# Electric table slide, 150 mm stroke

## Who needs it
- Plants that run their own automated cells and pay for their own repairs.
- It carries a tool or workpiece out past a machine face and back, stopping anywhere on the way. Air slides stop only at their ends.

## Performance
- Stroke 150 mm at up to 300 mm/s.
- Push 95 N at any speed; 190 N briefly, up to 150 mm/s.
- Payload 6 kg, centred on the tool face. Travel is always level, with the table facing up or sideways.
- Returns to a position within 0.03 mm.
- 5,000 km of travel before overhaul.

## Fit
- Base and table 65 mm wide, to suit tooling in use.
- Room when retracted, cable plugged in: 520 × 150 × 95 mm.
- At most 5 kg without cable.
- Hangs behind an upright machine face on four M6 screws, on a 30 × 34 mm rectangle. The table runs out over the face's edge.
- Table top: eight M5 threads at 45 mm along and 40 mm across, and two 5 H7 holes.
- Tool face: four M5 threads at 54 × 17 mm, and two 5 H7 holes 68 mm apart.
- 24 V DC, 48 W. The controller is separate, up to 8 m away.

## Surroundings
- Dry chips and dust, no coolant, 10 to 40 °C.
- Works inside the machine's safety enclosure.

## Upkeep
- A fitter changes the motor in 15 minutes with hand keys, with slide and tooling left in place.
- Greased in place.
- One person can mount the work tooling.

## Business
- 1,000 a year; works cost about €450.
- We are a general machine builder with turning, milling, grinding and sheet-metal shops. Suppliers cover castings, forgings, mouldings, extrusions, heat treatment, welding, coating, electronics and catalogue parts.

The designer's answer:

## What 6 kg at the tip does to the guide

I measure x from the base's rear end and heights from its underside. The tool face stands at x = 267 and the middle of the guide block at x = 43. Both move together, so the lever is 224 mm throughout the stroke. The payload gives 59 N × 0.224 m = 13.2 N m, and the moving parts' own weight brings it to about 14.8 N m. Pulling 95 N at the tool face, 14.5 mm above the screw, adds 1.4 N m. The guide must therefore take about 16.2 N m.

The travel is always level, so no brake is needed.

## Choosing drive, guide and layout

| Choice | Taken | Weighed against it | Why that loses |
|---|---|---|---|
| Drive | ball screw | belt, 60 mm a turn | 95 N needs 0.91 N m, hence a reducer |
| | | sliding screw, 35% efficient | 0.26 N m at 3,000 rpm |
| Lead | 6 mm | 3 mm | 6,000 rpm |
| | | 12 mm | 190 N needs 0.40 N m |
| Guide | recirculating balls | plain slide, 47 mm long | 14.8 N m / 47 mm = 315 N on each of two faces; at 0.15 friction that eats 94 N |
| Base | aluminium with steel raceways | steel channel of the same section | adds about 1.4 kg and breaks the 5 kg limit |
| Motor | in line | alongside, by belt | 65 + 52 = 117 mm, over the 95 mm allowed |

## Getting 95 N at 300 mm/s from 24 V

The speed asks for 300 / 6 = 50 turns a second, or 3,000 rpm. At 90% screw efficiency, 95 N takes 95 × 0.006 / (2π × 0.9) = 0.101 N m. I allow 0.035 N m for iron, bearings, guide and wipers, which makes 0.136 N m.

A 42 mm stepper (NEMA 17) with a fast winding should give about 0.14 N m at that speed. This estimate is tight. The peak of 190 N takes 0.202 + 0.035 = 0.237 N m, against 0.27 N m at the 2 A limit. A stepper needs no reducer and is cheap, which serves the cost aim, as does a rolled screw instead of a ground one.

A matched angular-contact pair, 8 × 22 × 7 each, takes thrust at the motor end without end play. The front bearing floats in its bore, so the screw can grow with heat.

## A ball guide inside a 35 mm channel

The block is 47 mm long and runs on two rows of 3.5 mm balls a side. Four circuits hold 31 balls each. Round tracks bear at 45 degrees and resist load both ways. The guide's estimated rating is 17.5 N m in pitch and yaw over 5,000 km.

Twelve gib screws close the guide by 0.02 mm. The raceways' backs are 46 mm apart, so 20 K of warming opens it by 46 × 11.5 × 10⁻⁶ × 20 = 0.011 mm, and 0.009 mm of preload remains.

Chips must stay out, so one strip roofs the channel. The block reaches round it with two wings and carries the table on posts. Rubber wipers clean the raceways, and a sheet guard travels with the table round its front half.

## Stopping a runaway table

Payload, carriage and rotating parts act as about 14.3 kg. At 0.3 m/s that is 0.64 J. With 190 N still pushing, a 310 N/mm urethane ring squeezes 2.7 mm, and 4 mm are free. The front ring rests on a ledge only 1.4 mm wide, so that end needs a crash test. The rear ring is also the homing stop, which saves switches and their wires.

## Hanging it behind the machine face

Two 12 mm ribs, 30 mm between centres, meet the four M6 screws. An adapter plate joins them to the base. With the slide on its side, payload and slide weigh about 100 N, or 50 N a rib. The ribs stand free for 111 mm, so each sees 50 × 111 / 2 = 2,775 N mm. Through the window 31 × 12 mm of metal remains, and this side force alone gives about 4 MPa. Twist and the payload's overhang, up to 181 mm past the machine face, come on top and are to be tested.

The tool plate has a 9 mm ledge on which one person should be able to rest the work while pinning it, when the table faces up.

## How a thousand sets a year are made

Long constant sections justify a die; most other metal parts need no tooling of their own.

| Pieces | Material | Process and what it asks |
|---|---|---|
| Base, table, motor cover | 6063-T6 | extruded; constant section, functional faces milled |
| Housing, end cover, front plate, motor flange, adapter, ribs, tool plate | 6061-T6 | milled; few set-ups, bores that must align cut together |
| Guide block | 16MnCr5 | milled, case-hardened, tracks ground |
| Raceways | 100Cr6 | milled from bar, hardened, ground |
| Coupling and encoder hubs | 6061-T6 | turned, tenons milled |
| Coupling disc | acetal | turned, slots milled |
| Spacer; bearing retainer | C45; 11SMnPb30 | turned |
| Return caps and guides | acetal | moulded; draft |
| End cap, encoder housing | PC-ABS | moulded; draft, thin even walls |
| Cover strip; wiper plates | 5052; 304 | laser cut |
| Guard | DC01 | laser cut, bent, zinc plated; reliefs at the bends |
| Ball retainers | 304 wire | bent |
| Wipers; bumpers | NBR; TPU | die cut; cut from tube |
| Encoder board | FR4 | circuit board |

Screw and nut, bearings, balls, motor, code disc, connectors, cable and fasteners are bought.

## A motor that pulls off like a cartridge

The motor unit slips over a 32 mm spigot. A pin 19 mm off the axis takes the torque reaction, 0.27 / 0.019 = 14 N, and one M4 set screw stops the unit from sliding off. The coupling's acetal disc stays on the screw's hub. Both motor-side coupling faces have lead-ins, so they find each other when the table is slid by hand.

The encoder sits on the motor's rear shaft and gives 800 counts a turn, or 0.0075 mm each, and one index pulse a turn. Its signals leave as differential pairs to survive the long cable. Nothing on the table is wired.

## Building and greasing it

1. Fit raceways and the filled carriage to the base; set the gib screws for even drag.
2. Pass the screw through from the front; add housing and thrust pair. Tighten the nut with the carriage at home, so that it settles on the screw, then fit the end cover.
3. Fit strip, table and front plate.
4. Build the motor unit separately, with its wiring harness, and push it on.
5. Add mount, tool plate, guard and cable.

At full stroke the guard has moved clear of a grease hole at x = 202.5, under the block's port. That port feeds the nut and all four ball circuits.

## Check against the brief

- **Stroke:** met, 150 mm plus 2 mm at each end.
- **Speed, 95 N and 190 N:** to be tested. The motor has only about 3% in hand at full speed. Its maker's torque curve at 24 V is needed before release; if that shows less than 0.136 N m, the motor must change.
- **Payload:** to be tested; estimated 16.2 of 17.5 N m. With the table sideways, roll adds 59 × 0.03 = 1.8 of 40 N m, so about 97% is used, and the direct load takes the rest. Nothing is left for the preload of about 400 N, so the life must be worked out with it before release; if it comes out too short, the block must be longer. A load centred further forward must be lighter.
- **Return within 0.03 mm:** to be tested. One count is 0.0075 mm and coupling play adds about 0.005 mm, 0.0125 mm together. The ball nut's own play comes on top when a position is reached from the other side, and a rolled nut can have more than is left. The controller must therefore always approach from the same side, or the nut must be ordered without play. Heat also lengthens the screw, at full stroke by 205 × 11.5 × 10⁻⁶ = 0.0024 mm a kelvin; this drift must be measured and, if too large, corrected by the controller. With zero taken on the urethane itself, 10 N more force would shift it by 10 / 310 = 0.03 mm, the whole allowance. Zero is therefore taken from the encoder's index pulse, which costs two more leads and an eight-pole encoder plug. A new homing then adds another 0.0125 mm at most, which makes 0.025 mm. The first pulse must come 1.5 to 4.5 mm ahead of where the ring stops the table, or zero could jump by a whole turn, 6 mm. This is checked at assembly and after a motor change. If the pulse lies outside, the motor is coupled half a turn round, which moves it by 3 mm and so into range.
- **5,000 km:** to be tested; screw and bearings also need their suppliers' life ratings.
- **65 mm width:** met by base and table.
- **Room:** met, 456 × 134 × 83 mm with plug and boot. The 64 mm left over let the 9 mm cable turn aside at an inner radius of 55 mm, which its supplier must confirm.
- **Mass:** 4.1 kg estimated, under 5 kg; to be weighed.
- **Mounting and tooling patterns:** met: M6 at 30 × 34 mm, M5 at 45 × 40 and 54 × 17 mm, tool face 5 H7 holes 68 mm apart. The tool plate stands 1.5 mm above the table, so work on the table must end behind it. The machine face must end less than 16 mm above its upper screws, to pass under the guard.
- **24 V, 48 W:** missed at full speed and thrust, by estimate. The shaft takes 0.136 × 314 = 43 W, and the two phases, at 1.8 A and 1.2 ohm each with their cable, 2 × 1.8² × 1.2 = 8 W. That makes 51 W, before the controller's own losses; at 90% efficiency they bring it to 51 / 0.9 = 57 W. A motor with less loss would cost more, so I ask the buyer: can the supply give 65 W at full speed and thrust, which leaves 8 W for the guesses in this sum? If not, the motor must change.
- **Cable reach:** met, 10 m.
- **Chips and dust:** to be tested. The slide isn't sealed against liquids.
- **10 to 40 °C:** to be tested. The preload survives 20 K of warming, but motor heat comes on top.
- **Motor change in 15 minutes:** to be tested. A spare needs the rear shaft and fast winding, so not every NEMA 17 motor will do. Its index pulse falls elsewhere in the turn, so the fitter must also check the pulse's distance and set zero anew, or the table could stop up to 6 mm off. About every second time the unit must come off again to be coupled half a turn round, and that counts in the 15 minutes.
- **Greasing in place:** met for guide and nut, with a long nozzle between the ribs. The thrust bearings are packed at assembly and shut in by their outer rings and retainer, so that grease must last until overhaul. 5,000 km / 6 mm is 833 million turns, or about 4,600 hours at 3,000 rpm and twice that at half the speed. Grease in such small bearings usually lasts longer, but their supplier must confirm it.
- **One-person tooling:** not shown yet. With the table up, work centred more than 9 mm ahead of the face tips off the ledge unless held, so a trial with the studs named below must show that one person manages. With the table sideways the ledge carries nothing and the work must hang on its pins: to be tested. Up to 6 kg could slip off them on to the fitter, so two loose M5 studs with nuts are delivered with the slide. In two of the tool face's four threads, they hold the work on until screws are in the other two.
- **€450:** not costed; shop times and suppliers' prices must be added up before release. Extrusions, rolled screw, stepper and switchless homing serve it.

I accept two more trade-offs. Without a brake the slide must never lift a load. The guard keeps off chips, not fingers, so the enclosure must do that.

The model and its list of pieces don't have the two loose M5 studs with nuts, so the packing list must name them. Nor does the model have a motor with less loss; whether one is needed depends on the buyer's answer about the supply.

design.py (build123d, millimetres) builds the pieces and their assembly, and ends with product, the parts list, where each made piece names the folder of its shop programs. Its other words: bodies: what moves as one, the first standing still; joins: how the copies of a body hold; joints: a tree, each at 0 in the pose drawn; stops: copies that meet at the end of a range; couples: gears, screws, belts and cables; cables: drawn only; order: each copy with the way it comes from, and how far; show: about six seconds of the product at work; stands: false if it is held, hung or bolted down; mounted: what a wall, door or bench holds; yearly: how many are made in a year; spec: the ratings, loads, sizes and flows of such a product; drives: what moves each axis; tools: tool points with their payload; unit: two parts of one bought reducer or screw. Part 1 of 3:

FILE: design.py
"""Electric table slide, 65 wide, 150 stroke, on a ribbed mount, with a guard and a tool plate.

It lies on its side: X is the travel, Y runs from the base's underside to the table, Z across the width.
Most pieces are drawn with x across, y up from the base's underside (or from the screw's axis) and z along the travel.
"""

import math
from dataclasses import dataclass

from build123d import *


# ---- The axis
STROKE, OVERTRAVEL = 150, 2
LEAD, PUSH, SPEED, PAYLOAD = 6, 95, 300, 6  # mm, N, mm/s, kg
WIDTH, HEIGHT, AXIS_Y = 65, 57.5, 28
LEAD_IN = 0.3  # chamfer at the mouths of holes
PILOT_CHAMFER = 0.5
PILOT_PLAY = 0.04  # comes off every spigot and nose

# ---- Base and cover strip
BASE_L, BASE_H = 232, 37.5
CHANNEL_W, FLOOR_T = 35, 6
DATUM_H, DATUM_STEP = 4, 0.5
GROOVE_Y, GROOVE_W, GROOVE_DEEP = 27, 3.5, 4
DIE_R = 0.4  # corners of extruded sections
MOUNT_X, MOUNT_FIRST, MOUNT_PITCH = 27, 6.5, 70
STRIP_Y, STRIP_W, STRIP_T, STRIP_EDGE = 42, CHANNEL_W, 1, 2.8  # it roofs the whole channel, and runs through between block and table
STRIP_SCREW_X, STRIP_ZS = 11.5, (3, 236)  # in the housing's nose and the end cover

# ---- Ball guide
# With 11 balls a row under load it rates 9.7 kN over 100 km (ISO 14728): 17.5, 17.5 and 40 N m in pitch, yaw and roll over 5000 km,
# and 60, 60 and 100 N m at rest. The payload at the tool face asks 14.8 N m: 130 N and 2000 MPa on the end balls, and 7900 km.
BALL_D, BALL_X, BALL_Y, ROW_PITCH = 3.5, 16.5, 12, 5
TRACK_D, CONTACT_ANGLE, GUIDE_GAP = 1.04 * BALL_D, 45, 0.8  # the gap lies between block and raceway
CROWN, CROWN_L, TRACK_MOUTH = 0.02, 4, 0.25  # the block's tracks ease off at both ends by more than the 0.007 that a loaded ball gives
ROW_BALLS, ROW_FIRST, BALL_PITCH = 13, 1.1, 3.55
BALL_WAY_D, TURN_R, TURN_BALLS = 3.7, 3, ((-40, 40), (0, -73, 73))  # bearings of the balls in the rear and the front turns
RACE_H, RACE_T, RACE_PLAY, RACE_MOUTH, RACE_MOUTH_L = 11, 6.1, 0.02, 0.3, 2
RACE_BACK = BALL_X + GUIDE_GAP / 2 + RACE_T
# Cone points, set off from a notch under each raceway, wedge it up and back: one on to its seat, the other on to the gib screws.
NOTCH_X, NOTCH_DEEP, NOTCH_R, NOTCH_OFFSET, CONE_TIP_D, RACE_SCREW_PITCH = 20.8, 1.1, 0.5, 0.3, 0.7, 38
# The gib screws close the guide by 0.02 all along, a preload of 400 N; 20 K of warming leaves 0.009 of it.
GIB_ROOM, GIB_PITCH = 0.2, MOUNT_PITCH / 4
BLOCK_AT, BLOCK_L, BLOCK_W, BLOCK_BOTTOM, BLOCK_TOP = 19.5, 47, 2 * BALL_X - GUIDE_GAP, 6.5, 45.5
WING_YS, POST_XS, WING_R = (38.3, 41.3), (18.5, 26.5), 1  # two wings reach out under the cover strip and carry the table on posts
BLOCK_BORE, NUT_SEAT_D, NUT_SEAT_L, DRILL_POINT = 13, 20.3, 30, 140  # the nut floats until its screws are tight
GREASE_D, GREASE_BACK, GREASE_HOLE_D, GREASE_WAY_W, GREASE_WAY_DEEP = 2, 14, 4, 1, 0.8  # one port feeds the nut and all four circuits
RETURN_X, TURN_X = BALL_X - 2 * TURN_R, BALL_X - TURN_R
CAP_L, CAP_H, CAP_FLANGE, CAP_RECESS_W, CAP_RECESS_SLOPE = 6, 11, 2.5, 15, 5
CAP_SCREW_X, CAP_PAD_W, CAP_CORE_D, CAP_PEG_X, CAP_PEG_D, CAP_PEG_L = 3.5, 4.8, 2, 7, 2, 1.5
TONGUE_D = 3  # scoops the balls out of the raceway
CAP_GRIP = 0.06  # the cap's seats are so much narrower than the return guides and the wires
RETURN_GUIDE_R, RETURN_GUIDE_L = TURN_R - BALL_WAY_D / 2, 9.5
WIRE_D, WIRE_OUT, WIRE_LEG, WIRE_BEND_R = 0.8, 2.3, 3.3, 1  # a wire outside each row keeps its balls in the block
WIRE_SLOT_W, WIRE_SLOT_DEEP, WIRE_RELIEF_W, WIRE_RELIEF_OUT = WIRE_D - CAP_GRIP, 0.85, 1.2, 3  # in the caps, and in the raceway's tracks
WIPER_T, WIPER_SQUEEZE, WIPER_LIP, WIPER_PLATE_T = 1, 0.1, 0.1, 0.6
WIPER_PLATE_AT = CAP_L + WIPER_T - WIPER_SQUEEZE
HEAD_ROOM_W, HEAD_ROOM_DEEP = 6, 1.5  # in both noses, for the heads of the caps' screws
DRAFT, ROOT_R = 1, 0.6  # of mouldings: walls and inside corners

# ---- Ball screw, bearings and bumpers
SCREW_D, SCREW_BALL_D = 10, 2
NUT_D, NUT_L, NUT_FLANGE_D, NUT_FLANGE_T, NUT_FLATS, NUT_PCD = 20, 28, 32, 5, 20, 26
# The thrust bearings are a matched pair, back to back: the locknut closes their inner rings, which gives the preload, and the retainer clamps the outer ones.
THRUST_BORE, THRUST_D, THRUST_W, THRUST_RING_D = 8, 22, 7, 12.5  # bearing 708A DB
THRUST_SEAT = 4  # where the pair bears on the housing's shoulder
THRUST_END = THRUST_SEAT - 2 * THRUST_W
COLLAR_D, COLLAR_L, SPACER_D, SPACER_BORE, SPACER_L, LOCKNUT_T = 11, 3, 12, 8.1, 2, 4
RETAINER_THREAD, RETAINER_PITCH, RETAINER_BORE, RETAINER_L, RETAINER_NOSE_D, RETAINER_NOSE_L = 24, 1, 17, 8, 21.6, 4  # the nose keeps its thread out of the tap's lead
RETAINER_SLOT_W, RETAINER_SLOT_DEEP, RETAINER_CHAMFER = 3, 1.5, 0.6
THREAD_MOUTH, THREAD_END = THRUST_END - RETAINER_L - 1, THRUST_END - 2
FRONT_BORE, FRONT_D, FRONT_W, FRONT_RING_D, FRONT_AT = 6, 15, 5, 8.9, 232.8  # bearing 696
CLIP_GROOVE_D, CLIP_GROOVE_W, CLIP_T, CLIP_BACK, CLIP_LUG, CLIP_EYE_D = 5.7, 0.8, 0.7, 1.3, 2.7, 1.2  # DIN 471
# Payload, carriage, screw and rotor move as 14.3 kg. At full speed and peak thrust that squeezes a bumper 2.7 at most; 4 are free at both ends.
BUMPER_D, BUMPER_BORE, BUMPER_L = 18, 12, 9  # polyurethane, 95 Shore A, 310 N/mm or more
BUMPER_LIP_D, BUMPER_GROOVE_D, BUMPER_GROOVE_W, BUMPER_BOSS_D, BUMPER_BOSS_END = 17.4, 17.8, 1.5, 20.5, 11  # it swells into a groove behind a lip
REAR_BUMPER_AT = BLOCK_AT - OVERTRAVEL - BUMPER_L
FRONT_BUMPER_AT = BLOCK_AT + BLOCK_L + NUT_FLANGE_T + STROKE + OVERTRAVEL

# ---- Bearing housing and end cover
HOUSING_L, HOUSING_W, HOUSING_H, CORNER_R = 18, 52, 44, 3
REBATE_W, REBATE_H = 1.5, 3.5  # along the housing's lower edges
NOSE_L, NOSE_TOP, NOSE_W = 6, STRIP_Y - AXIS_Y, CHANNEL_W - PILOT_PLAY
SPIGOT_D, SPIGOT_L, SPIGOT_BORE = 32, 8, 24.5
SHOULDER_BORE, SHOULDER_RELIEF_D, SHOULDER_RELIEF = 12, 18.5, 0.5
HOUSING_SCREW_X, HOUSING_SCREW_Y, CLOCK_PIN_Y = 21, 5.5, 19
FIXING_SEAT_D, FIXING_SEAT_DEEP, KEY_HOLE_D = 4.2, 1.5, 3.4
END_COVER_T, END_NOSE_L, END_NOSE_H, END_SHOULDER_R = 8, 2, 33, 7
END_SCREW_PLACES = ((27.5, 7.5), (24, 32.5))
RACE_L, RACE_MID = BASE_L - NOSE_L - END_NOSE_L - 0.5, (NOSE_L + BASE_L - END_NOSE_L) / 2

# ---- Table and front plate
TABLE_AT, TABLE_L, TABLE_H, TABLE_CORNER = 10, 236, 18, 1
SKIRT_T = 5
POST_X = sum(POST_XS) / 2
TABLE_SCREW_ZS, TABLE_PINS = (5, 42), ((POST_X, 14), (-POST_X, 33))  # from the block's rear
WORK_X, WORK_FIRST, WORK_PITCH = 20, 65, 45
FRONT_PLATE_AT, FRONT_PLATE_T, FRONT_PLATE_BOTTOM = TABLE_AT + TABLE_L, 9, 1
FRONT_SCREW_XS, FRONT_PIN_X, FRONT_SCREW_Y = (-26, 0, 26), 8.5, (BLOCK_TOP + HEIGHT) / 2
TOOL_SCREW_X, TOOL_SCREW_YS, TOOL_PIN_X, TOOL_PIN_Y = 17, (17, 34, 51), 27, 42.5

# ---- Coupling
SHAFT_D, SHAFT_FLAT = 5, 0.5
HUB_D, HUB_L, TENON_W, TENON_H = 16, 6, 3.96, 3.2
TENON_LEAD_IN = 0.7  # on the tenon and on the motor's slot: they find each other from 10 degrees out of line
DISC_L, DISC_BORE, COUPLING_GAP = 8, 5.4, 0.25
TENON_PLAY, TENON_TIGHT, DISC_PILOT_L = 0.04, 0.04, 3  # the disc grips the screw's tenon, and the screw's end centres it

# ---- Motor unit
UNIT_W, UNIT_H, BAND_YS, BAND_H, BAND_RAMP = 51, 53, (-11, 15), 0.5, 0.5
COVER_LINE_YS, COVER_LINE_W = (-23, 21), 0.8  # two fine grooves along each side of the cover
FLANGE_T, COVER_L, END_CAP_L = 6, 78, 6
COVER_WALL, COVER_PLAY, FLANGE_BODY_L, TIE_SCREW_XY = 2, 0.2, 17, 20.5
MOTOR_W, MOTOR_L, MOTOR_CORNER, BELL_L = 42, 40, 4.5, 8
MOTOR_HOLES, MOTOR_PILOT_D, MOTOR_PILOT_L = 31, 22, 2  # NEMA 17
MOTOR_SHAFT_L, MOTOR_TAIL_L, ROTOR_D, MOTOR_BEARING_D, MOTOR_BEARING_W = 9.5, 6, 22, 16, 5
POLE_W, POLE_SHOE, YOKE_BORE, COIL_R, COIL_DEEP, COIL_T = 3.5, 1.2, 36, 12.5, 4.5, 3
FLANGE_SEAT_L = SPIGOT_L + 0.5
FIXING_Z = -HOUSING_L - FLANGE_T / 2
COVER_AT = -HOUSING_L - FLANGE_T - COVER_L
MOTOR_AT = -HOUSING_L - FLANGE_T - FLANGE_BODY_L
MOTOR_END = MOTOR_AT - MOTOR_L
SCREW_HUB_AT = FIXING_Z + HUB_L / 2
DISC_AT = SCREW_HUB_AT - HUB_L - COUPLING_GAP - DISC_L
MOTOR_HUB_AT = DISC_AT - COUPLING_GAP - HUB_L
CAP_FLOOR, LIP_H, CAP_BOSS_D, CAP_HEAD_D, CAP_HEAD_DEEP = 2.5, 2, 9.5, 6.2, 3.3

# ---- Encoder and connectors
ENC_HUB_D, ENC_HUB_L, ENC_SPIGOT_D, CODE_DISC_D, CODE_DISC_T, CODE_R = 12, 5, 8, 25, 0.5, 11
ENC_HUB_AT = MOTOR_END - MOTOR_TAIL_L + ENC_HUB_L
ENC_HOUSING_H, ENC_HOUSING_D, ENC_WALL, ENC_FLOOR_BORE, ENC_BOSS_D, ENC_ARM_W = 10, 33.5, 1.6, 27, 7, 5
BOARD_W, BOARD_T, BOARD_R, BOARD_HOLE_D, BOARD_NOTCH_W, BOARD_NOTCH_Y = 39, 1.6, 4, 3.2, 14, 17
BOARD_AT = MOTOR_END - ENC_HOUSING_H - BOARD_T
HEADER_W, HEADER_H, HEADER_L, HEADER_PITCH, HEADER_PLUG_OUT = 13.5, 3.5, 4.5, 1.5, 1.1  # JST ZH, eight poles
SOCKET_Y, SOCKET_W, SOCKET_H, SOCKET_IN, SOCKET_OUT, POLE_PITCH = -5, 17, 8, 4, 18, 2.5
SOCKET_FLANGE_W, SOCKET_FLANGE_H, SOCKET_FLANGE_T, SOCKET_SCREW_X, SOCKET_BOSS_D, SOCKET_PILOT_D = 31, 18, 2, 12.5, 5, 1.7
PLUG_W, PLUG_H, PLUG_L, PLUG_IN, BOOT_D, BOOT_L = 19, 14, 26, 8, 12, 28
LATCH_W, LATCH_T, LATCH_GAP, LATCH_TAIL, BARB_AT, BARB_H, BARB_L = 6, 1.2, 1.5, 14, 6, 0.6, 2
MOTOR_HEADER_W, MOTOR_HEADER_H, MOTOR_HEADER_L, MOTOR_HEADER_PITCH, MOTOR_PLUG_OUT = 13.2, 4.4, 10, 3, 7  # its plug stands out past the board
HEADER_Y, MOTOR_HEADER_Y, HEADER_WALL, HEADER_FLOOR, HEADER_GRIP = SOCKET_Y - POLE_PITCH / 2, 19.5, 0.5, 1.5, 0.02
PHASE_LEAD_D, PHASE_BEND_R, PHASE_LOOP, SIGNAL_LEAD_D, SIGNAL_BEND_R, SIGNAL_LOOP = 1.2, 3.75, 14, 0.7, 2.1, 11

# ---- Mount: adapter plate and ribs
ADAPTER_L, ADAPTER_T, ADAPTER_W = 125, 10, WIDTH - 2 * DATUM_STEP
POCKET_W, POCKET_DEEP = 10.5, 5
RIB_L, RIB_H, RIB_T, RIB_X = 236, 65, 12, 15
RIB_TAIL_H, RIB_KNEE, RIB_TAIL_R, RIB_KNEE_R, RIB_RELIEF, RIB_RELIEF_R = 25, 127, 6, 20, 7, 5
WINDOW_TOP, WINDOW_BOTTOM, WINDOW_END, WINDOW_R, WINDOW_TIP_R = 22, 49, 216, 4, 3
RIB_SCREW_ZS, RIB_PIN_ZS, RIB_FOOT_YS = (24, 58, 108), (41, 92), (19, 53)

# ---- Tool plate and guard
TOOL_AT, TOOL_T, TOOL_W, TOOL_YS = FRONT_PLATE_AT + FRONT_PLATE_T, 12, 80, (13, 59)
LEDGE_H, LEDGE_OUT, LEDGE_RELIEF = 11, 9, 4
TOOL_WORK_PIN_X = 34
GUARD_AT, GUARD_L, GUARD_T, GUARD_TOP, GUARD_BEND_R = 100, 163, 1.5, 57, 1.5  # its edges stay under the table's top
GUARD_GAP, GUARD_CORNER_R = 1.5, 1.5  # to the adapter plate, and at the free corners
GUARD_BOTTOM = -ADAPTER_T - GUARD_GAP - GUARD_T
GUARD_NOTCH_L, GUARD_NOTCH_W, GUARD_NOTCH_R = 31, 46, 3  # clears the ribs
GUARD_LIP_TOP, GUARD_RELIEF = TOOL_YS[0] - 0.5, 1.5
GUARD_SCREW_AT, GUARD_SCREW_YS = 258.5, (15.5, 34, 52.5)
MID = TOOL_W / 2 + GUARD_T  # the middle plane above the floor

CABLE_D, COIL_AT, TIE_D, TIE_TAIL = 9, (-28, 220), 1.6, 40
COIL_BEARINGS = (135, 90, 55, 25, -10, -50, -90, -135, -180)
COIL_SPANS = (  # least and largest radius at each bearing, for the two lower and the two upper layers; the tie is at 90 degrees
    ((66, 112), None, (77, 116), (88, 162), (82, 142), (62, 128), (56, 120), (68, 136), (72, 143)),
    ((90, 119), None, (100, 128), (112, 155), (74, 102), (48, 80), (48, 78), (66, 106), (96, 139)))
COIL_TURNS = [(0, 99, 1), (0, 90, 0.7), (0, 81, 0.35), (0, 72, 0), (1, 76.5, 0.15), (1, 85.5, 0.42), (1, 94.5, 0.65), (1, 103.5, 0.88), (2, 108, 1), (2, 99, 0.6), (2, 90, 0.2), (3, 94.5, 0.45), (3, 103.5, 0.9)]  # layer, radius at the tie, share of the span
LAST_AT_TIE = (3, 112.5)
SLEEVE_D, LONG_SLEEVE, SHORT_SLEEVE = 10, ((-87, 205, 43), (-86, 250, 43)), ((-72, 280, 43), (-63, 290, 43))
FAR_PLUG = ((13, 425, PLUG_H / 2), (-0.2, 1, 0))  # the end of its boot, and the way it points


# ---- Holes
PITCH = {2.5: 0.45, 3: 0.5, 4: 0.7, 5: 0.8, 6: 1}
CLEARANCE = {2.5: 2.9, 3: 3.4, 4: 4.5, 5: 5.5, 6: 6.6}
COUNTERBORE = {3: 6, 4: 7.5, 5: 9.5, 6: 11}
HEAD = {3: 5.5, 4: 7, 5: 8.5, 6: 10}  # ISO 4762
KEY = {3: 2.5, 4: 3, 5: 4, 6: 5}
SUNK_HEAD_D, SUNK_HOLE_D = 5.6, 3.4  # ISO 10642, M2.5
UP, DOWN, AHEAD, BACK, RIGHT, LEFT = (0, 1, 0), (0, -1, 0), (0, 0, 1), (0, 0, -1), (1, 0, 0), (-1, 0, 0)
BOTH = (-1, 1)


@dataclass(frozen=True)
class Holes:
    """A set of like holes: "tap" for a thread, "ream" for a dowel (H7), "clear" for a screw's shank, "way" for balls or grease, "drill" for a plain one."""

    kind: str
    size: float
    mouths: list
    way: tuple
    depth: float
    through: bool = False
    head: float = 0  # depth of the counterbore
    tight: float = 0  # reamed so much under size
    oblong: float = 0  # the second hole of a pair is so much longer, in line with the first
    spare: float = 1  # drilled so much further than it is reamed

    @property
    def d(self):
        return CLEARANCE[self.size] if self.kind == "clear" else self.size - self.tight

    @property
    def drill_d(self):
        return {"tap": self.size - PITCH.get(self.size, 0), "ream": self.size - 0.2}.get(self.kind, self.d)

    @property
    def drill_depth(self):
        return self.depth + (0 if self.through else {"tap": 3 * PITCH.get(self.size, 0), "ream": self.spare}.get(self.kind, 0))

    @property
    def mouth_d(self):
        return COUNTERBORE[self.size] if self.head else self.d

    def slot(self):
        first, second = (Vector(m) for m in self.mouths)
        with BuildSketch(Plane(second, x_dir=first - second, z_dir=self.way)) as slot:
            SlotCenterToCenter(self.oblong, self.d + SLOT_PLAY)
        return slot.sketch

    def seats(self, sunk=0):
        """Where the screws' heads bear, or where pins stand that go in by sunk."""
        return [Plane(Vector(m) + Vector(self.way) * (self.head + sunk), z_dir=-Vector(self.way)).location for m in self.mouths]


def square(side, z):
    return [(i * side / 2, j * side / 2, z) for i in BOTH for j in BOTH]


MOUNT_ZS = [MOUNT_FIRST + k * MOUNT_PITCH for k in range(4)]
MOUNT_PIN_ZS = [z + MOUNT_PITCH / 2 for z in MOUNT_ZS[:2]]
ROW_YS = [level * ROW_PITCH / 2 for level in BOTH]
NUT_SCREWS = [(i * NUT_PCD / 2 * math.cos(math.radians(30)), j * NUT_PCD / 2 * math.sin(math.radians(30))) for i in BOTH for j in BOTH]
HOUSING_SCREWS = [(i * HOUSING_SCREW_X, j * HOUSING_SCREW_Y) for i in BOTH for j in BOTH]
END_SCREWS = [(i * x, y) for i in BOTH for x, y in END_SCREW_PLACES]
ON_TABLE = BLOCK_AT - TABLE_AT
PIN_L, PIN_DEEP, PIN_TIGHT, PIN_OBLONG, SLOT_PLAY = 10, 6, 0.02, 0.8, 0.03  # dowels stand half in each piece, and are pressed into one

# Sizes and depths of the holes
BASE_MOUNTS = Holes("tap", 5, [(i * MOUNT_X, 0, z) for z in MOUNT_ZS for i in BOTH], UP, 10.5)
BASE_PINS = Holes("ream", 5, [(0, 0, z) for z in MOUNT_PIN_ZS], UP, FLOOR_T, through=True, oblong=PIN_OBLONG)
BASE_RACE_TAPS = Holes("tap", 3, [(i * (NOTCH_X + NOTCH_OFFSET), 0, RACE_MID + (k - 2.5) * RACE_SCREW_PITCH) for i in BOTH for k in range(6)], UP, BALL_Y - RACE_H / 2, through=True)
BASE_GIB_TAPS = Holes("tap", 3, [(WIDTH / 2, BALL_Y, MOUNT_FIRST + (k + 0.5) * GIB_PITCH) for k in range(12)], LEFT, WIDTH / 2 - RACE_BACK - GIB_ROOM, through=True)
BASE_GREASE_HOLE = Holes("way", GREASE_HOLE_D, [(0, 0, BLOCK_AT + BLOCK_L - GREASE_BACK + STROKE)], UP, FLOOR_T, through=True)  # between the ribs, under the port at full stroke
BASE_REAR_TAPS = Holes("tap", 4, [(x, AXIS_Y + y, 0) for x, y in HOUSING_SCREWS], AHEAD, 10)
BASE_FRONT_TAPS = Holes("tap", 3, [(x, y, BASE_L) for x, y in END_SCREWS], BACK, 7.5)
HOUSING_CLEAR = Holes("clear", 4, [(x, y, -HOUSING_L) for x, y in HOUSING_SCREWS], AHEAD, HOUSING_L, through=True, head=6.5)
HOUSING_PIN = Holes("ream", 3, [(0, CLOCK_PIN_Y, -HOUSING_L)], AHEAD, PIN_DEEP, tight=PIN_TIGHT)
HOUSING_STRIP_TAPS = Holes("tap", 2.5, [(i * STRIP_SCREW_X, NOSE_TOP, STRIP_ZS[0]) for i in BOTH], DOWN, 5)
END_COVER_CLEAR = Holes("clear", 3, [(x, y, END_COVER_T) for x, y in END_SCREWS], BACK, END_COVER_T, through=True, head=3.5)
END_STRIP_TAPS = Holes("tap", 2.5, [(i * STRIP_SCREW_X, STRIP_Y, STRIP_ZS[1] - BASE_L) for i in BOTH], DOWN, 5)
BLOCK_ENDS = ((0, AHEAD), (BLOCK_L, BACK))
BLOCK_RETURNS = [Holes("way", BALL_WAY_D, [(i * RETURN_X, BALL_Y + y, z) for i in BOTH for y in ROW_YS], way, BLOCK_L / 2 + 0.5) for z, way in BLOCK_ENDS]
BLOCK_CAP_TAPS = [Holes("tap", 2.5, [(i * CAP_SCREW_X, BALL_Y, z) for i in BOTH], way, 5.5) for z, way in BLOCK_ENDS]
BLOCK_PEG_HOLES = [Holes("drill", CAP_PEG_D + 0.05, [(i * CAP_PEG_X, BALL_Y, z) for i in BOTH], way, CAP_PEG_L + 0.5) for z, way in BLOCK_ENDS]
BLOCK_GREASE_PORT = Holes("way", GREASE_D, [(0, BLOCK_BOTTOM, BLOCK_L - GREASE_BACK)], UP, AXIS_Y - NUT_SEAT_D / 2 - BLOCK_BOTTOM + 0.5, through=True)
BLOCK_GREASE_WAY = Holes("drill", GREASE_D, [(0, BALL_Y, BLOCK_L)], BACK, GREASE_BACK)
BLOCK_NUT_TAPS = Holes("tap", 3, [(x, AXIS_Y + y, BLOCK_L) for x, y in NUT_SCREWS], BACK, 6)
BLOCK_TABLE_TAPS = Holes("tap", 4, [(i * POST_X, BLOCK_TOP, z) for i in BOTH for z in TABLE_SCREW_ZS], DOWN, BLOCK_TOP - WING_YS[0], through=True)
BLOCK_PINS = Holes("ream", 4, [(x, BLOCK_TOP, z) for x, z in TABLE_PINS], DOWN, BLOCK_TOP - WING_YS[0], through=True, oblong=PIN_OBLONG)
TABLE_CLEAR = Holes("clear", 4, [(x, HEIGHT, z + ON_TABLE) for x, _, z in BLOCK_TABLE_TAPS.mouths], DOWN, HEIGHT - BLOCK_TOP, through=True, head=5.5)
TABLE_BLOCK_PINS = Holes("ream", 4, [(x, BLOCK_TOP, z + ON_TABLE) for x, z in TABLE_PINS], UP, PIN_DEEP, tight=PIN_TIGHT)
TABLE_WORK_TAPS = Holes("tap", 5, [(i * WORK_X, HEIGHT, WORK_FIRST + k * WORK_PITCH) for k in range(4) for i in BOTH], DOWN, HEIGHT - BLOCK_TOP, through=True)
TABLE_WORK_PINS = Holes("ream", 5, [(0, HEIGHT, WORK_FIRST + k * WORK_PITCH) for k in (0.5, 2.5)], DOWN, PIN_DEEP)
TABLE_END_TAPS = Holes("tap", 4, [(x, FRONT_SCREW_Y, TABLE_L) for x in FRONT_SCREW_XS], BACK, 10)
TABLE_END_PINS = Holes("ream", 4, [(i * FRONT_PIN_X, FRONT_SCREW_Y, TABLE_L) for i in BOTH], BACK, PIN_DEEP, tight=PIN_TIGHT, spare=0)
FRONT_CLEAR = Holes("clear", 4, [(x, FRONT_SCREW_Y, FRONT_PLATE_T) for x in FRONT_SCREW_XS], BACK, FRONT_PLATE_T, through=True, head=4.5)
FRONT_TABLE_PINS = Holes("ream", 4, [(x, y, 0) for x, y, _ in TABLE_END_PINS.mouths], AHEAD, PIN_DEEP, oblong=PIN_OBLONG)
FRONT_TAPS = Holes("tap", 5, [(i * TOOL_SCREW_X, y, FRONT_PLATE_T) for y in TOOL_SCREW_YS for i in BOTH], BACK, FRONT_PLATE_T, through=True)
FRONT_TOOL_PINS = Holes("ream", 5, [(i * TOOL_PIN_X, TOOL_PIN_Y, FRONT_PLATE_T) for i in BOTH], BACK, PIN_DEEP, tight=PIN_TIGHT)
TOOL_CLEAR = Holes("clear", 5, [(i * TOOL_SCREW_X, y, TOOL_T) for y in TOOL_SCREW_YS[1:] for i in BOTH], BACK, TOOL_T, through=True, head=5.5)
TOOL_PINS = Holes("ream", 5, [(x, y, 0) for x, y, _ in FRONT_TOOL_PINS.mouths], AHEAD, PIN_DEEP, oblong=PIN_OBLONG)
TOOL_WORK_TAPS = Holes("tap", 5, [(i * TOOL_PIN_X, y, TOOL_T) for y in TOOL_SCREW_YS[1:] for i in BOTH], BACK, TOOL_T, through=True)
TOOL_WORK_PINS = Holes("ream", 5, [(i * TOOL_WORK_PIN_X, TOOL_PIN_Y, TOOL_T) for i in BOTH], BACK, PIN_DEEP)
TOOL_GUARD_TAPS = [Holes("tap", 2.5, [(i * TOOL_W / 2, y, GUARD_SCREW_AT - TOOL_AT) for y in GUARD_SCREW_YS], (-i, 0, 0), 7.5) for i in BOTH]
FLANGE_CLEAR = Holes("clear", 3, square(MOTOR_HOLES, 0), BACK, FLANGE_T + FLANGE_BODY_L, through=True, head=7)
FLANGE_PIN = Holes("ream", 3, [(0, CLOCK_PIN_Y, 0)], BACK, PIN_DEEP)
FLANGE_TIE_TAPS = Holes("tap", 3, square(2 * TIE_SCREW_XY, -FLANGE_T - FLANGE_BODY_L), AHEAD, 8)
FLANGE_FIXING_TAP = Holes("tap", 4, [(0, -UNIT_H / 2, -FLANGE_T / 2)], UP, (UNIT_H - SPIGOT_D) / 2 + 1, through=True)
HUB_TAP = Holes("tap", 3, [(0, HUB_D / 2, HUB_L / 2)], DOWN, HUB_D / 2 - 1, through=True)
ENC_HUB_TAP = Holes("tap", 3, [(0, ENC_HUB_D / 2, ENC_HUB_L / 2)], DOWN, ENC_HUB_D / 2 - 1, through=True)
ADAPTER_CLEAR = Holes("clear", 5, [(i * MOUNT_X, POCKET_DEEP - ADAPTER_T, z) for z in MOUNT_ZS[:2] for i in BOTH], UP, ADAPTER_T - POCKET_DEEP, through=True)
ADAPTER_PINS = Holes("ream", 5, BASE_PINS.mouths, DOWN, PIN_DEEP, tight=PIN_TIGHT)
ADAPTER_RIB_CLEAR = Holes("clear", 6, [(i * RIB_X, 0, z) for i in BOTH for z in RIB_SCREW_ZS], DOWN, ADAPTER_T, through=True, head=6.5)
ADAPTER_RIB_PINS = Holes("ream", 4, [(i * RIB_X, -ADAPTER_T, z) for i in BOTH for z in RIB_PIN_ZS], UP, PIN_DEEP, tight=PIN_TIGHT)
RIB_TAPS = Holes("tap", 6, [(x, 0, 0) for x in RIB_SCREW_ZS], DOWN, 14)
RIB_PINS = Holes("ream", 4, [(x, 0, 0) for x in RIB_PIN_ZS], DOWN, PIN_DEEP, oblong=PIN_OBLONG)
RIB_FOOT_TAPS = Holes("tap", 6, [(RIB_L, -y, 0) for y in RIB_FOOT_YS], LEFT, 12)

ON_FACE = (Align.CENTER, Align.CENTER, Align.MIN)
ON_EDGE = (Align.CENTER, Align.MIN)


def drill(*sets):
    """Cuts sets of holes into the part that is being built."""
    for holes in sets:
        with Locations(*[Plane(m, z_dir=holes.way) for m in holes.mouths]):
            Cylinder(holes.d / 2, holes.depth, align=ON_FACE, mode=Mode.SUBTRACT)
            if holes.drill_depth > holes.depth:
                Cylinder(holes.drill_d / 2, holes.drill_depth, align=ON_FACE, mode=Mode.SUBTRACT)
            if holes.head:
                Cylinder(holes.mouth_d / 2, holes.head, align=ON_FACE, mode=Mode.SUBTRACT)
            if holes.kind != "drill":
                Cone(holes.mouth_d / 2 + LEAD_IN, holes.mouth_d / 2, LEAD_IN, align=ON_FACE, mode=Mode.SUBTRACT)
        if holes.oblong:
            extrude(holes.slot(), holes.depth, dir=holes.way, mode=Mode.SUBTRACT)


def bore(d, start, end, y=0, lead_in=0):
    """Cuts a bore along z from its mouth at start."""
    with Locations(Plane((0, y, start), z_dir=(0, 0, end - start))):
        Cylinder(d / 2, abs(end - start), align=ON_FACE, mode=Mode.SUBTRACT)
        if lead_in:
            Cone(d / 2 + lead_in, d / 2, lead_in, align=ON_FACE, mode=Mode.SUBTRACT)


def bumper_seat(mouth, floor, y=0):
    bore(BUMPER_LIP_D, mouth, floor, y, LEAD_IN)
    bore(BUMPER_GROOVE_D, floor, floor + math.copysign(BUMPER_GROOVE_W, mouth - floor), y)


def rim(part, z):
    """The outer edges of the faces that lie at height z."""
    return [e for f in part.faces().filter_by(Plane.XY).filter_by_position(Axis.Z, z - 0.01, z + 0.01) for e in f.outer_wire().edges()]


def outline(points, radius=0):
    """A polygon; a third number at a point is that corner's own radius."""
    with BuildSketch() as sketch:
        with BuildLine():
            Polyline([p[:2] for p in points], close=True)
        make_face()
        for r in {p[2] if len(p) > 2 else radius for p in points} - {0}:
            corners = [Vector(p[:2]) for p in points if (p[2] if len(p) > 2 else radius) == r]
            fillet([v for v in sketch.vertices() if any((Vector(v) - c).length < 1e-6 for c in corners)], r)
    return sketch.sketch


def mirrored(half):
    return half + [(-p[0], *p[1:]) for p in reversed(half)]


def turned(profile):
    """The half section of a round piece, from (diameter, z) points."""
    return Plane.XZ * outline([(d / 2, z) for d, z in profile])


def track_centres(way):
    """Of a side's two tracks, from the middle between its rows; way is 1 in the raceway and -1 in the block."""
    off, angle = way * (TRACK_D - BALL_D) / 2, math.radians(CONTACT_ANGLE)
    return [(-off * math.cos(angle), level * (ROW_PITCH / 2 - off * math.sin(angle))) for level in BOTH]


def track_profile(length, *mouth):
    """(diameter, z) along a track from z = 0; mouth gives how far it is eased, and where, at each end."""
    start = [(TRACK_D + 2 * eased, z) for eased, z in mouth]
    return start + [(d, length - z) for d, z in reversed(start)]


RACE_TRACK = [(d, z - RACE_L / 2) for d, z in track_profile(RACE_L, (RACE_MOUTH, 0), (0, RACE_MOUTH_L))]
BLOCK_TRACK = track_profile(BLOCK_L, (TRACK_MOUTH, 0), (CROWN, TRACK_MOUTH), (0, CROWN_L))
BLOCK_TRACK_CENTRES = [(side * (BALL_X + x), BALL_Y + y) for side in BOTH for x, y in track_centres(-1)]


def track(profile):
    with BuildPart() as room:
        revolve(turned([(0, profile[0][1]), *profile, (0, profile[-1][1])]), Axis.Z)
    return room.part


def head_room(y, face=0):
    """The pocket in a nose into which the heads of a return cap's screws dip in a crash."""
    with BuildSketch(Plane.XY.offset(face)) as pocket, Locations((0, y)):
        SlotCenterToCenter(2 * CAP_SCREW_X, HEAD_ROOM_W)
    return pocket.sketch


# ---- The fixed body
def base_section(stock=0):
    """The extruded channel; stock is what the die leaves on the faces that are milled."""
    side, wall, back, seat = WIDTH / 2, CHANNEL_W / 2 - stock, RACE_BACK - stock, RACE_H / 2 - stock
    return outline(mirrored([
        (side - DATUM_STEP, -stock, 0), (side - DATUM_STEP, DATUM_H, 0), (side, DATUM_H),
        (side, GROOVE_Y), (side - GROOVE_DEEP, GROOVE_Y), (side - GROOVE_DEEP, GROOVE_Y + GROOVE_W), (side, GROOVE_Y + GROOVE_W),
        (side, BASE_H), (wall, BASE_H, 0),
        (wall, BALL_Y + seat, 0), (back, BALL_Y + seat, 0), (back, BALL_Y - seat, 0), (wall, BALL_Y - seat, 0),
        (wall, FLOOR_T + stock, 0)]), DIE_R)


def make_base():
    with BuildPart() as base:
        extrude(base_section(), BASE_L, dir=AHEAD)
        with Locations((RACE_BACK, BALL_Y, 0)):
            Box(2 * GIB_ROOM, RACE_H, BASE_L, align=ON_FACE, mode=Mode.SUBTRACT)
        drill(BASE_MOUNTS, BASE_PINS, BASE_RACE_TAPS, BASE_GIB_TAPS, BASE_GREASE_HOLE, BASE_REAR_TAPS, BASE_FRONT_TAPS)
    return base.part


def make_raceway():
    """About the middle between its two rows of balls. Its back has a lead-in on both edges, and its tracks have one at both ends."""
    face, back, half, notch = GUIDE_GAP / 2, RACE_BACK - BALL_X, (RACE_H - RACE_PLAY) / 2, NOTCH_X - BALL_X
    section = outline([
        (face, half), (back - PILOT_CHAMFER, half), (back, half - PILOT_CHAMFER), (back, PILOT_CHAMFER - half), (back - PILOT_CHAMFER, -half),
        (notch + NOTCH_DEEP, -half), (notch, NOTCH_DEEP - half, NOTCH_R), (notch - NOTCH_DEEP, -half), (face, -half)])
    with BuildPart() as raceway:
        extrude(section, RACE_L / 2, both=True)
        with Locations(*track_centres(1)):
            add(track(RACE_TRACK), mode=Mode.SUBTRACT)
        with Locations(*[(0, y) for y in ROW_YS]):
            Box(2 * WIRE_RELIEF_OUT, WIRE_RELIEF_W, RACE_L, mode=Mode.SUBTRACT)
    return raceway.part


def make_cover_strip():
    pitch = STRIP_ZS[1] - STRIP_ZS[0]
    with BuildPart() as strip:
        with BuildSketch():
            RectangleRounded(pitch + 2 * STRIP_EDGE, STRIP_W, 1)
            with GridLocations(pitch, 2 * STRIP_SCREW_X, 2, 2):
                Circle(CLEARANCE[2.5] / 2, mode=Mode.SUBTRACT)
        extrude(amount=STRIP_T)
    return strip.part


def housing_outline():
    return outline(mirrored([(HOUSING_W / 2, -HOUSING_H / 2, 0), (HOUSING_W / 2, HOUSING_H / 2)]), CORNER_R)


def nose_outline():
    return outline(mirrored([(NOSE_W / 2, FLOOR_T - AXIS_Y), (NOSE_W / 2, NOSE_TOP)]), CORNER_R)


def make_bearing_housing():
    """About the screw's axis; z = 0 bears on the base's end, and the nose lies in the channel."""
    spigot_end = -HOUSING_L - SPIGOT_L
    with BuildPart() as housing:
        extrude(housing_outline(), HOUSING_L, dir=BACK)
        with Locations(*[(side * HOUSING_W / 2, -HOUSING_H / 2, -HOUSING_L) for side in BOTH]):
            Box(2 * REBATE_W, 2 * REBATE_H, HOUSING_L, align=ON_FACE, mode=Mode.SUBTRACT)
        extrude(nose_outline(), NOSE_L, dir=AHEAD)
        with BuildSketch(Plane.XY.offset(spigot_end)):
            Circle((SPIGOT_D - PILOT_PLAY) / 2)
        extrude(amount=SPIGOT_L)
        chamfer(rim(housing, NOSE_L) + rim(housing, spigot_end), PILOT_CHAMFER)
        Cylinder(BUMPER_BOSS_D / 2, BUMPER_BOSS_END, align=ON_FACE)
        bore(SPIGOT_BORE, spigot_end, THREAD_MOUTH, lead_in=LEAD_IN)
        bore(RETAINER_THREAD, THREAD_MOUTH, THREAD_END)
        bore(RETAINER_THREAD - RETAINER_PITCH, THREAD_END, THRUST_END)
        bore(THRUST_D, THRUST_END, THRUST_SEAT, lead_in=LEAD_IN)
        bore(SHOULDER_RELIEF_D, THRUST_SEAT, THRUST_SEAT + SHOULDER_RELIEF)
        bore(SHOULDER_BORE, THRUST_SEAT, REAR_BUMPER_AT)
        bumper_seat(BUMPER_BOSS_END, REAR_BUMPER_AT)
        extrude(head_room(BALL_Y - AXIS_Y, NOSE_L), HEAD_ROOM_DEEP, dir=BACK, mode=Mode.SUBTRACT)
        drill(HOUSING_CLEAR, HOUSING_PIN, HOUSING_STRIP_TAPS)
        # The fixing screw's seat, and the way for a key to the hub's set screw
        with Locations(Plane((0, -SPIGOT_D / 2, FIXING_Z), z_dir=UP)):
            Cylinder(FIXING_SEAT_D / 2, FIXING_SEAT_DEEP, align=ON_FACE, mode=Mode.SUBTRACT)
        with Locations(Plane((0, 0, FIXING_Z), z_dir=LEFT)):
            Cylinder(KEY_HOLE_D / 2, SPIGOT_D / 2, align=ON_FACE, mode=Mode.SUBTRACT)
    return housing.part


def end_cover_outline():
    """As high as the base under the table's skirts; its middle rises to carry the cover strip."""
    foot = STRIP_W / 2 + STRIP_Y - BASE_H
    return outline(mirrored([(WIDTH / 2, 0), (WIDTH / 2, BASE_H), (foot, BASE_H, END_SHOULDER_R), (STRIP_W / 2, STRIP_Y)]), TABLE_CORNER)


def end_nose_outline():
    return outline(mirrored([(NOSE_W / 2, FLOOR_T), (NOSE_W / 2, FLOOR_T + END_NOSE_H)]), TABLE_CORNER)


def make_end_cover():
    with BuildPart() as cover:
        extrude(end_cover_outline(), END_COVER_T, dir=AHEAD)
        extrude(end_nose_outline(), END_NOSE_L, dir=BACK)
        chamfer(rim(cover, -END_NOSE_L) + rim(cover, END_COVER_T), LEAD_IN)
        bore(FRONT_D, END_COVER_T, 0, AXIS_Y, LEAD_IN)
        bumper_seat(-END_NOSE_L, FRONT_BUMPER_AT + BUMPER_L - BASE_L, AXIS_Y)
        extrude(head_room(BALL_Y, -END_NOSE_L), HEAD_ROOM_DEEP, dir=AHEAD, mode=Mode.SUBTRACT)
        drill(END_COVER_CLEAR, END_STRIP_TAPS)
    return cover.part


def ring(outer, inner, length):
    with BuildPart() as part:
        with BuildSketch():
            Circle(outer / 2)
            Circle(inner / 2, mode=Mode.SUBTRACT)
        extrude(amount=length)
    return part.part


def make_bumper():
    return ring(BUMPER_D, BUMPER_BORE, BUMPER_L)


def make_bearing_retainer():
    """Its nose, at z = 0, clamps the outer rings; a two-pronged key turns it by the slot."""
    c = RETAINER_CHAMFER
    with BuildPart() as retainer:
        revolve(turned([
            (RETAINER_BORE, 0), (RETAINER_NOSE_D, 0), (RETAINER_NOSE_D, RETAINER_NOSE_L - (RETAINER_THREAD - RETAINER_NOSE_D) / 2), (RETAINER_THREAD, RETAINER_NOSE_L),
            (RETAINER_THREAD, RETAINER_L - c), (RETAINER_THREAD - 2 * c, RETAINER_L), (RETAINER_BORE, RETAINER_L)]), Axis.Z)
        with Locations((0, 0, RETAINER_L - RETAINER_SLOT_DEEP)):
            Box(RETAINER_THREAD, RETAINER_SLOT_W, RETAINER_SLOT_DEEP, align=ON_FACE, mode=Mode.SUBTRACT)
    return retainer.part


def make_spacer():
    return ring(SPACER_D, SPACER_BORE, SPACER_L)


# ---- The carriage
def block_section():
    (under, over), (inner, outer) = WING_YS, POST_XS
    return outline(mirrored([(BLOCK_W / 2, BLOCK_BOTTOM), (BLOCK_W / 2, under, WING_R), (outer, under), (outer, BLOCK_TOP), (inner, BLOCK_TOP), (inner, over, WING_R)]))


def make_guide_block():
    with BuildPart() as block:
        extrude(block_section(), BLOCK_L, dir=AHEAD)
        with Locations(*BLOCK_TRACK_CENTRES):
            add(track(BLOCK_TRACK), mode=Mode.SUBTRACT)
        bore(NUT_SEAT_D, BLOCK_L, BLOCK_L - NUT_SEAT_L, AXIS_Y, LEAD_IN)
        with Locations(Plane((0, AXIS_Y, BLOCK_L - NUT_SEAT_L), z_dir=BACK)):
            Cone(NUT_SEAT_D / 2, 0, NUT_SEAT_D / 2 / math.tan(math.radians(DRILL_POINT / 2)), align=ON_FACE, mode=Mode.SUBTRACT)
        bore(BLOCK_BORE, 0, BLOCK_L, AXIS_Y)
        drill(*BLOCK_RETURNS, *BLOCK_CAP_TAPS, *BLOCK_PEG_HOLES, BLOCK_GREASE_PORT, BLOCK_GREASE_WAY, BLOCK_NUT_TAPS, BLOCK_TABLE_TAPS, BLOCK_PINS)
    return block.part


def return_cap_body():
    """The cap's outside: a pod with two tongues at each end, slotted for the wires, and between them a cored pad on which the wiper's plate seats."""
    with BuildPart() as body:
        with BuildSketch():
            Rectangle(BLOCK_W, CAP_H)
            with GridLocations(0, ROW_PITCH, 1, 2):
                SlotCenterToCenter(2 * BALL_X, TONGUE_D)
        extrude(amount=CAP_L, taper=DRAFT)
        with BuildSketch(Plane.XY.offset(CAP_FLANGE)):
            Rectangle(CAP_RECESS_W, 2 * CAP_H)
        extrude(amount=CAP_L, taper=-CAP_RECESS_SLOPE, mode=Mode.SUBTRACT)
        fillet(ShapeList(rim(body, CAP_FLANGE)).filter_by(Axis.Y), ROOT_R)
        with BuildSketch(Plane.XY.offset(CAP_FLANGE)):
            SlotCenterToCenter(2 * CAP_SCREW_X, CAP_PAD_W)
        extrude(amount=WIPER_PLATE_AT - CAP_FLANGE, taper=DRAFT)
        with Locations((0, 0, CAP_FLANGE)):
            Cone(CAP_CORE_D / 2 - 0.1, CAP_CORE_D / 2, WIPER_PLATE_AT - CAP_FLANGE, align=ON_FACE, mode=Mode.SUBTRACT)
        with Locations((0, 0, CAP_L - WIRE_SLOT_DEEP)), GridLocations(2 * (BALL_X + WIRE_OUT), ROW_PITCH, 2, 2):
            Box(2 * WIRE_LEG + WIRE_SLOT_W / 2, WIRE_SLOT_W, WIRE_SLOT_DEEP, align=ON_FACE, mode=Mode.SUBTRACT)
    return body.part


def make_return_cap():
    """z = 0 lies on the block's end, y = 0 between the rows. Grooves in that face lead the grease to all four turns."""
    with BuildPart() as cap:
        add(return_cap_body())
        for side in BOTH:
            with BuildSketch(Plane.XY.shift_origin((side * TURN_X, 0, 0))) as way, GridLocations(0, ROW_PITCH, 1, 2):
                with Locations((TURN_R, 0)):
                    Circle(BALL_WAY_D / 2)
                Rectangle(TURN_R, BALL_WAY_D, align=(Align.MIN, Align.CENTER))
            revolve(way.sketch, Axis((side * TURN_X, 0, 0), UP), mode=Mode.SUBTRACT)
            with Locations(Plane((side * TURN_X, 0, 0), z_dir=UP)):
                Cylinder(RETURN_GUIDE_R + 0.02, RETURN_GUIDE_L - CAP_GRIP, mode=Mode.SUBTRACT)
            with Locations(Plane((side * CAP_PEG_X, 0, 0), z_dir=BACK)):
                Cone(CAP_PEG_D / 2, CAP_PEG_D / 2 - 0.1, CAP_PEG_L, align=ON_FACE)
        with BuildSketch():
            Rectangle(GREASE_WAY_W, ROW_PITCH)
            with GridLocations(0, ROW_PITCH, 1, 2):
                Rectangle(2 * RETURN_X, GREASE_WAY_W)
        extrude(amount=GREASE_WAY_DEEP, mode=Mode.SUBTRACT)
        with GridLocations(2 * CAP_SCREW_X, 0, 2, 1):
            Cylinder(CLEARANCE[2.5] / 2, WIPER_PLATE_AT, align=ON_FACE, mode=Mode.SUBTRACT)
    return cap.part


def make_return_guide():
    """The half-round inner wall of a side's two turns; its ends are pressed into the cap."""
    with BuildPart() as guide:
        with BuildSketch(Plane.XZ):
            Circle(RETURN_GUIDE_R)
            Rectangle(2 * RETURN_GUIDE_R, RETURN_GUIDE_R, align=ON_EDGE, mode=Mode.INTERSECT)
        extrude(amount=RETURN_GUIDE_L / 2, both=True)
    return guide.part


WIRE_SPAN = BLOCK_L + 2 * (CAP_L - WIRE_SLOT_DEEP) + WIRE_D


def make_ball_retainer():
    """A wire along the outside of a row, about the balls' centres; its legs are pressed into the slots of both caps, under the wipers."""
    with BuildPart() as retainer:
        with BuildLine(Plane.XZ) as path:
            FilletPolyline([(WIRE_OUT - leg, end * WIRE_SPAN / 2) for end, leg in ((-1, WIRE_LEG), (-1, 0), (1, 0), (1, WIRE_LEG))], radius=WIRE_BEND_R)
        with BuildSketch(Plane((WIRE_OUT - WIRE_LEG, 0, -WIRE_SPAN / 2), z_dir=RIGHT)):
            Circle(WIRE_D / 2)
        sweep(path=path.line)
    return retainer.part


def make_wiper():
    """Sits round the cap's pad; its ends follow the raceways' faces and tracks, and press on them."""
    with BuildPart() as wiper:
        with BuildSketch():
            Rectangle(2 * (BALL_X + WIPER_LIP) + GUIDE_GAP, CAP_H)
            with Locations(*[(side * (BALL_X + x), y) for side in BOTH for x, y in track_centres(1)]):
                Circle(TRACK_D / 2 + WIPER_LIP)
            SlotCenterToCenter(2 * CAP_SCREW_X, CAP_PAD_W, mode=Mode.SUBTRACT)
        extrude(amount=WIPER_T)
    return wiper.part


def make_wiper_plate():
    with BuildPart() as plate:
        with BuildSketch():
            RectangleRounded(BLOCK_W, CAP_H - 1, 1)
            with GridLocations(2 * CAP_SCREW_X, 0, 2, 1):
                Circle(CLEARANCE[2.5] / 2, mode=Mode.SUBTRACT)
        extrude(amount=WIPER_PLATE_T)
    return plate.part


def table_section(stock=0):
    side, bottom = WIDTH / 2, HEIGHT - TABLE_H
    return outline(mirrored([
        (side - SKIRT_T, BLOCK_TOP - stock, 0), (side - SKIRT_T, bottom), (side, bottom),
        (side, HEIGHT - TABLE_CORNER, 0), (side - TABLE_CORNER - stock, HEIGHT + stock, 0)]), DIE_R)


def make_table():
    with BuildPart() as table:
        extrude(table_section(), TABLE_L, dir=AHEAD)
        drill(TABLE_CLEAR, TABLE_BLOCK_PINS, TABLE_WORK_TAPS, TABLE_WORK_PINS, TABLE_END_TAPS, TABLE_END_PINS)
    return table.part


def front_plate_outline():
    return outline(mirrored([(WIDTH / 2, FRONT_PLATE_BOTTOM), (WIDTH / 2, HEIGHT)]), TABLE_CORNER)


def make_front_plate():
    with BuildPart() as plate:
        extrude(front_plate_outline(), FRONT_PLATE_T, dir=AHEAD)
        chamfer(rim(plate, FRONT_PLATE_T), LEAD_IN)
        drill(FRONT_CLEAR, FRONT_TABLE_PINS, FRONT_TAPS, FRONT_TOOL_PINS)
    return plate.part


# ---- Coupling and motor unit
def make_coupling_hub():
    flank, top = TENON_W / 2, HUB_L + TENON_H
    beside = [(flank, HUB_L), (HUB_D, HUB_L), (HUB_D, top), (flank - TENON_LEAD_IN, top), (flank, top - TENON_LEAD_IN)]
    with BuildPart() as hub:
        Cylinder(HUB_D / 2, top, align=ON_FACE)
        chamfer(rim(hub, 0) + rim(hub, top), LEAD_IN)
        for side in BOTH:
            extrude(Plane.YZ * outline([(side * y, z) for y, z in beside]), HUB_D, both=True, mode=Mode.SUBTRACT)
        bore(SHAFT_D, 0, top, lead_in=LEAD_IN)
        drill(HUB_TAP)
    return hub.part


def disc_slot(width, lead_in, face, floor):
    wall = face + math.copysign(lead_in, floor - face)
    return outline(mirrored([(width / 2, floor), (width / 2, wall), (width / 2 + lead_in, face)]))

def make_coupling_disc():
    """Two crossed slots take up what the shafts are out of line. The one with the wide mouth is the motor's; the tight one keeps the disc on the screw's hub."""
    with BuildPart() as disc:
        Cylinder(HUB_D / 2, DISC_L, align=ON_FACE)
        bore(DISC_BORE, 0, DISC_L)
        extrude(Plane.YZ * disc_slot(TENON_W + TENON_PLAY, TENON_LEAD_IN, 0, TENON_H), HUB_D, both=True, mode=Mode.SUBTRACT)
        extrude(Plane.XZ * disc_slot(TENON_W - TENON_TIGHT, LEAD_IN, DISC_L, DISC_L - TENON_H), HUB_D, both=True, mode=Mode.SUBTRACT)
    return disc.part


def unit_outline():
    """Shared by flange, cover and end cap: round corners, and a low band along each side."""
    side, (low, high) = UNIT_W / 2, BAND_YS
    band = [(side, low - BAND_RAMP), (side + BAND_H, low), (side + BAND_H, high), (side, high + BAND_RAMP)]
    return outline(mirrored([(side, -UNIT_H / 2, CORNER_R), *band, (side, UNIT_H / 2, CORNER_R)]))


def cover_inside(play=0, radius=1.2):
    x, y = UNIT_W / 2 - COVER_WALL - play, UNIT_H / 2 - COVER_WALL - play
    return outline(mirrored([(x, -y), (x, y)]), radius)


def make_motor_flange():
    """z = 0 bears on the bearing housing; the motor stands on the far end of its body, inside the cover."""
    end = -FLANGE_T - FLANGE_BODY_L
    with BuildPart() as flange:
        extrude(unit_outline(), FLANGE_T, dir=BACK)
        extrude(cover_inside(COVER_PLAY, 2), -end, dir=BACK)
        chamfer(rim(flange, end), PILOT_CHAMFER)
        bore(SPIGOT_D, 0, -FLANGE_SEAT_L, lead_in=PILOT_CHAMFER)
        bore(MOTOR_PILOT_D, end, 0, lead_in=LEAD_IN)  # NEMA 17 pilot
        drill(FLANGE_CLEAR, FLANGE_PIN, FLANGE_TIE_TAPS, FLANGE_FIXING_TAP)
    return flange.part


def cover_section():
    with BuildSketch() as section:
        add(unit_outline())
        add(cover_inside(), mode=Mode.SUBTRACT)
        with Locations(*[(0, y) for y in COVER_LINE_YS]), GridLocations(UNIT_W, 0, 2, 1):
            RegularPolygon(COVER_LINE_W / 2, 4, mode=Mode.SUBTRACT)
    return section.sketch


def make_motor_cover():
    with BuildPart() as cover:
        extrude(cover_section(), COVER_L, dir=AHEAD)
    return cover.part


def end_cap_body():
    """The cap's outside, with the sunk seats of the long screws."""
    with BuildPart() as body:
        extrude(unit_outline(), END_CAP_L, dir=BACK, taper=DRAFT)
        with Locations(*square(2 * TIE_SCREW_XY, -END_CAP_L)):
            Cone(CAP_HEAD_D / 2 + 0.1, CAP_HEAD_D / 2, CAP_HEAD_DEEP, align=ON_FACE, mode=Mode.SUBTRACT)
    return body.part


def make_end_cap():
    """z = 0 bears on the cover's end, and the corner bosses go inside it."""
    floor = CAP_FLOOR - END_CAP_L
    with BuildPart() as cap:
        add(end_cap_body())
        extrude(cover_inside(COVER_PLAY, 2), LIP_H, dir=AHEAD, taper=3 * DRAFT)
        with BuildSketch(Plane.XY.offset(LIP_H)):
            add(cover_inside())
            with Locations(*square(2 * TIE_SCREW_XY, 0)):
                Circle(CAP_BOSS_D / 2, mode=Mode.SUBTRACT)
        extrude(amount=floor - LIP_H, taper=DRAFT, mode=Mode.SUBTRACT)
        fillet(rim(cap, floor), ROOT_R)
        with Locations(*square(2 * TIE_SCREW_XY, -END_CAP_L)):
            Cone(CLEARANCE[3] / 2, CLEARANCE[3] / 2 + 0.1, END_CAP_L + LIP_H, align=ON_FACE, mode=Mode.SUBTRACT)
        # Window and screw bosses for the socket
        with Locations(*[(side * SOCKET_SCREW_X, SOCKET_Y, floor) for side in BOTH]):
            Cone(SOCKET_BOSS_D / 2, SOCKET_BOSS_D / 2 - 0.1, -floor, align=ON_FACE)
        with Locations(*[(side * SOCKET_SCREW_X, SOCKET_Y, -END_CAP_L) for side in BOTH]):
            Cylinder(SOCKET_PILOT_D / 2, END_CAP_L, align=ON_FACE, mode=Mode.SUBTRACT)
        with BuildSketch(Plane.XY.offset(-END_CAP_L)), Locations((0, SOCKET_Y)):
            RectangleRounded(SOCKET_W + 0.4, SOCKET_H + 0.4, 0.5)
        extrude(amount=CAP_FLOOR, taper=-DRAFT, mode=Mode.SUBTRACT)
    return cap.part


def make_encoder_hub():
    with BuildPart() as hub:
        Cylinder(ENC_HUB_D / 2, ENC_HUB_L, align=ON_FACE)
        Cylinder(ENC_SPIGOT_D / 2 - PILOT_PLAY / 2, ENC_HUB_L + CODE_DISC_T, align=ON_FACE)
        bore(SHAFT_D, 0, ENC_HUB_L + CODE_DISC_T, lead_in=LEAD_IN)
        drill(ENC_HUB_TAP)
    return hub.part


def make_encoder_housing():
    """Stands on the motor's rear bell, keeps dust and light off the disc, and carries the board."""
    bosses = square(MOTOR_HOLES, 0)
    with BuildPart() as housing:
        with BuildSketch():
            Circle(ENC_HOUSING_D / 2)
        extrude(amount=ENC_HOUSING_H, taper=DRAFT)
        with BuildSketch():
            for angle in (45, -45):
                Rectangle(MOTOR_HOLES * math.sqrt(2), ENC_ARM_W, rotation=angle)
        extrude(amount=ENC_WALL)
        with Locations(*bosses):
            Cone(ENC_BOSS_D / 2, ENC_BOSS_D / 2 - 0.2, ENC_HOUSING_H, align=ON_FACE)
            Cone(CLEARANCE[3] / 2, CLEARANCE[3] / 2 + 0.2, ENC_HOUSING_H, align=ON_FACE, mode=Mode.SUBTRACT)
        with BuildSketch(Plane.XY.offset(ENC_WALL)):
            Circle(ENC_HOUSING_D / 2 - ENC_WALL)
        extrude(amount=ENC_HOUSING_H, taper=-DRAFT, mode=Mode.SUBTRACT)
        fillet(housing.faces().filter_by(Plane.XY).sort_by_distance((0, 0, ENC_WALL))[0].edges(), ROOT_R)
        bore(ENC_FLOOR_BORE, 0, ENC_WALL)
    return housing.part
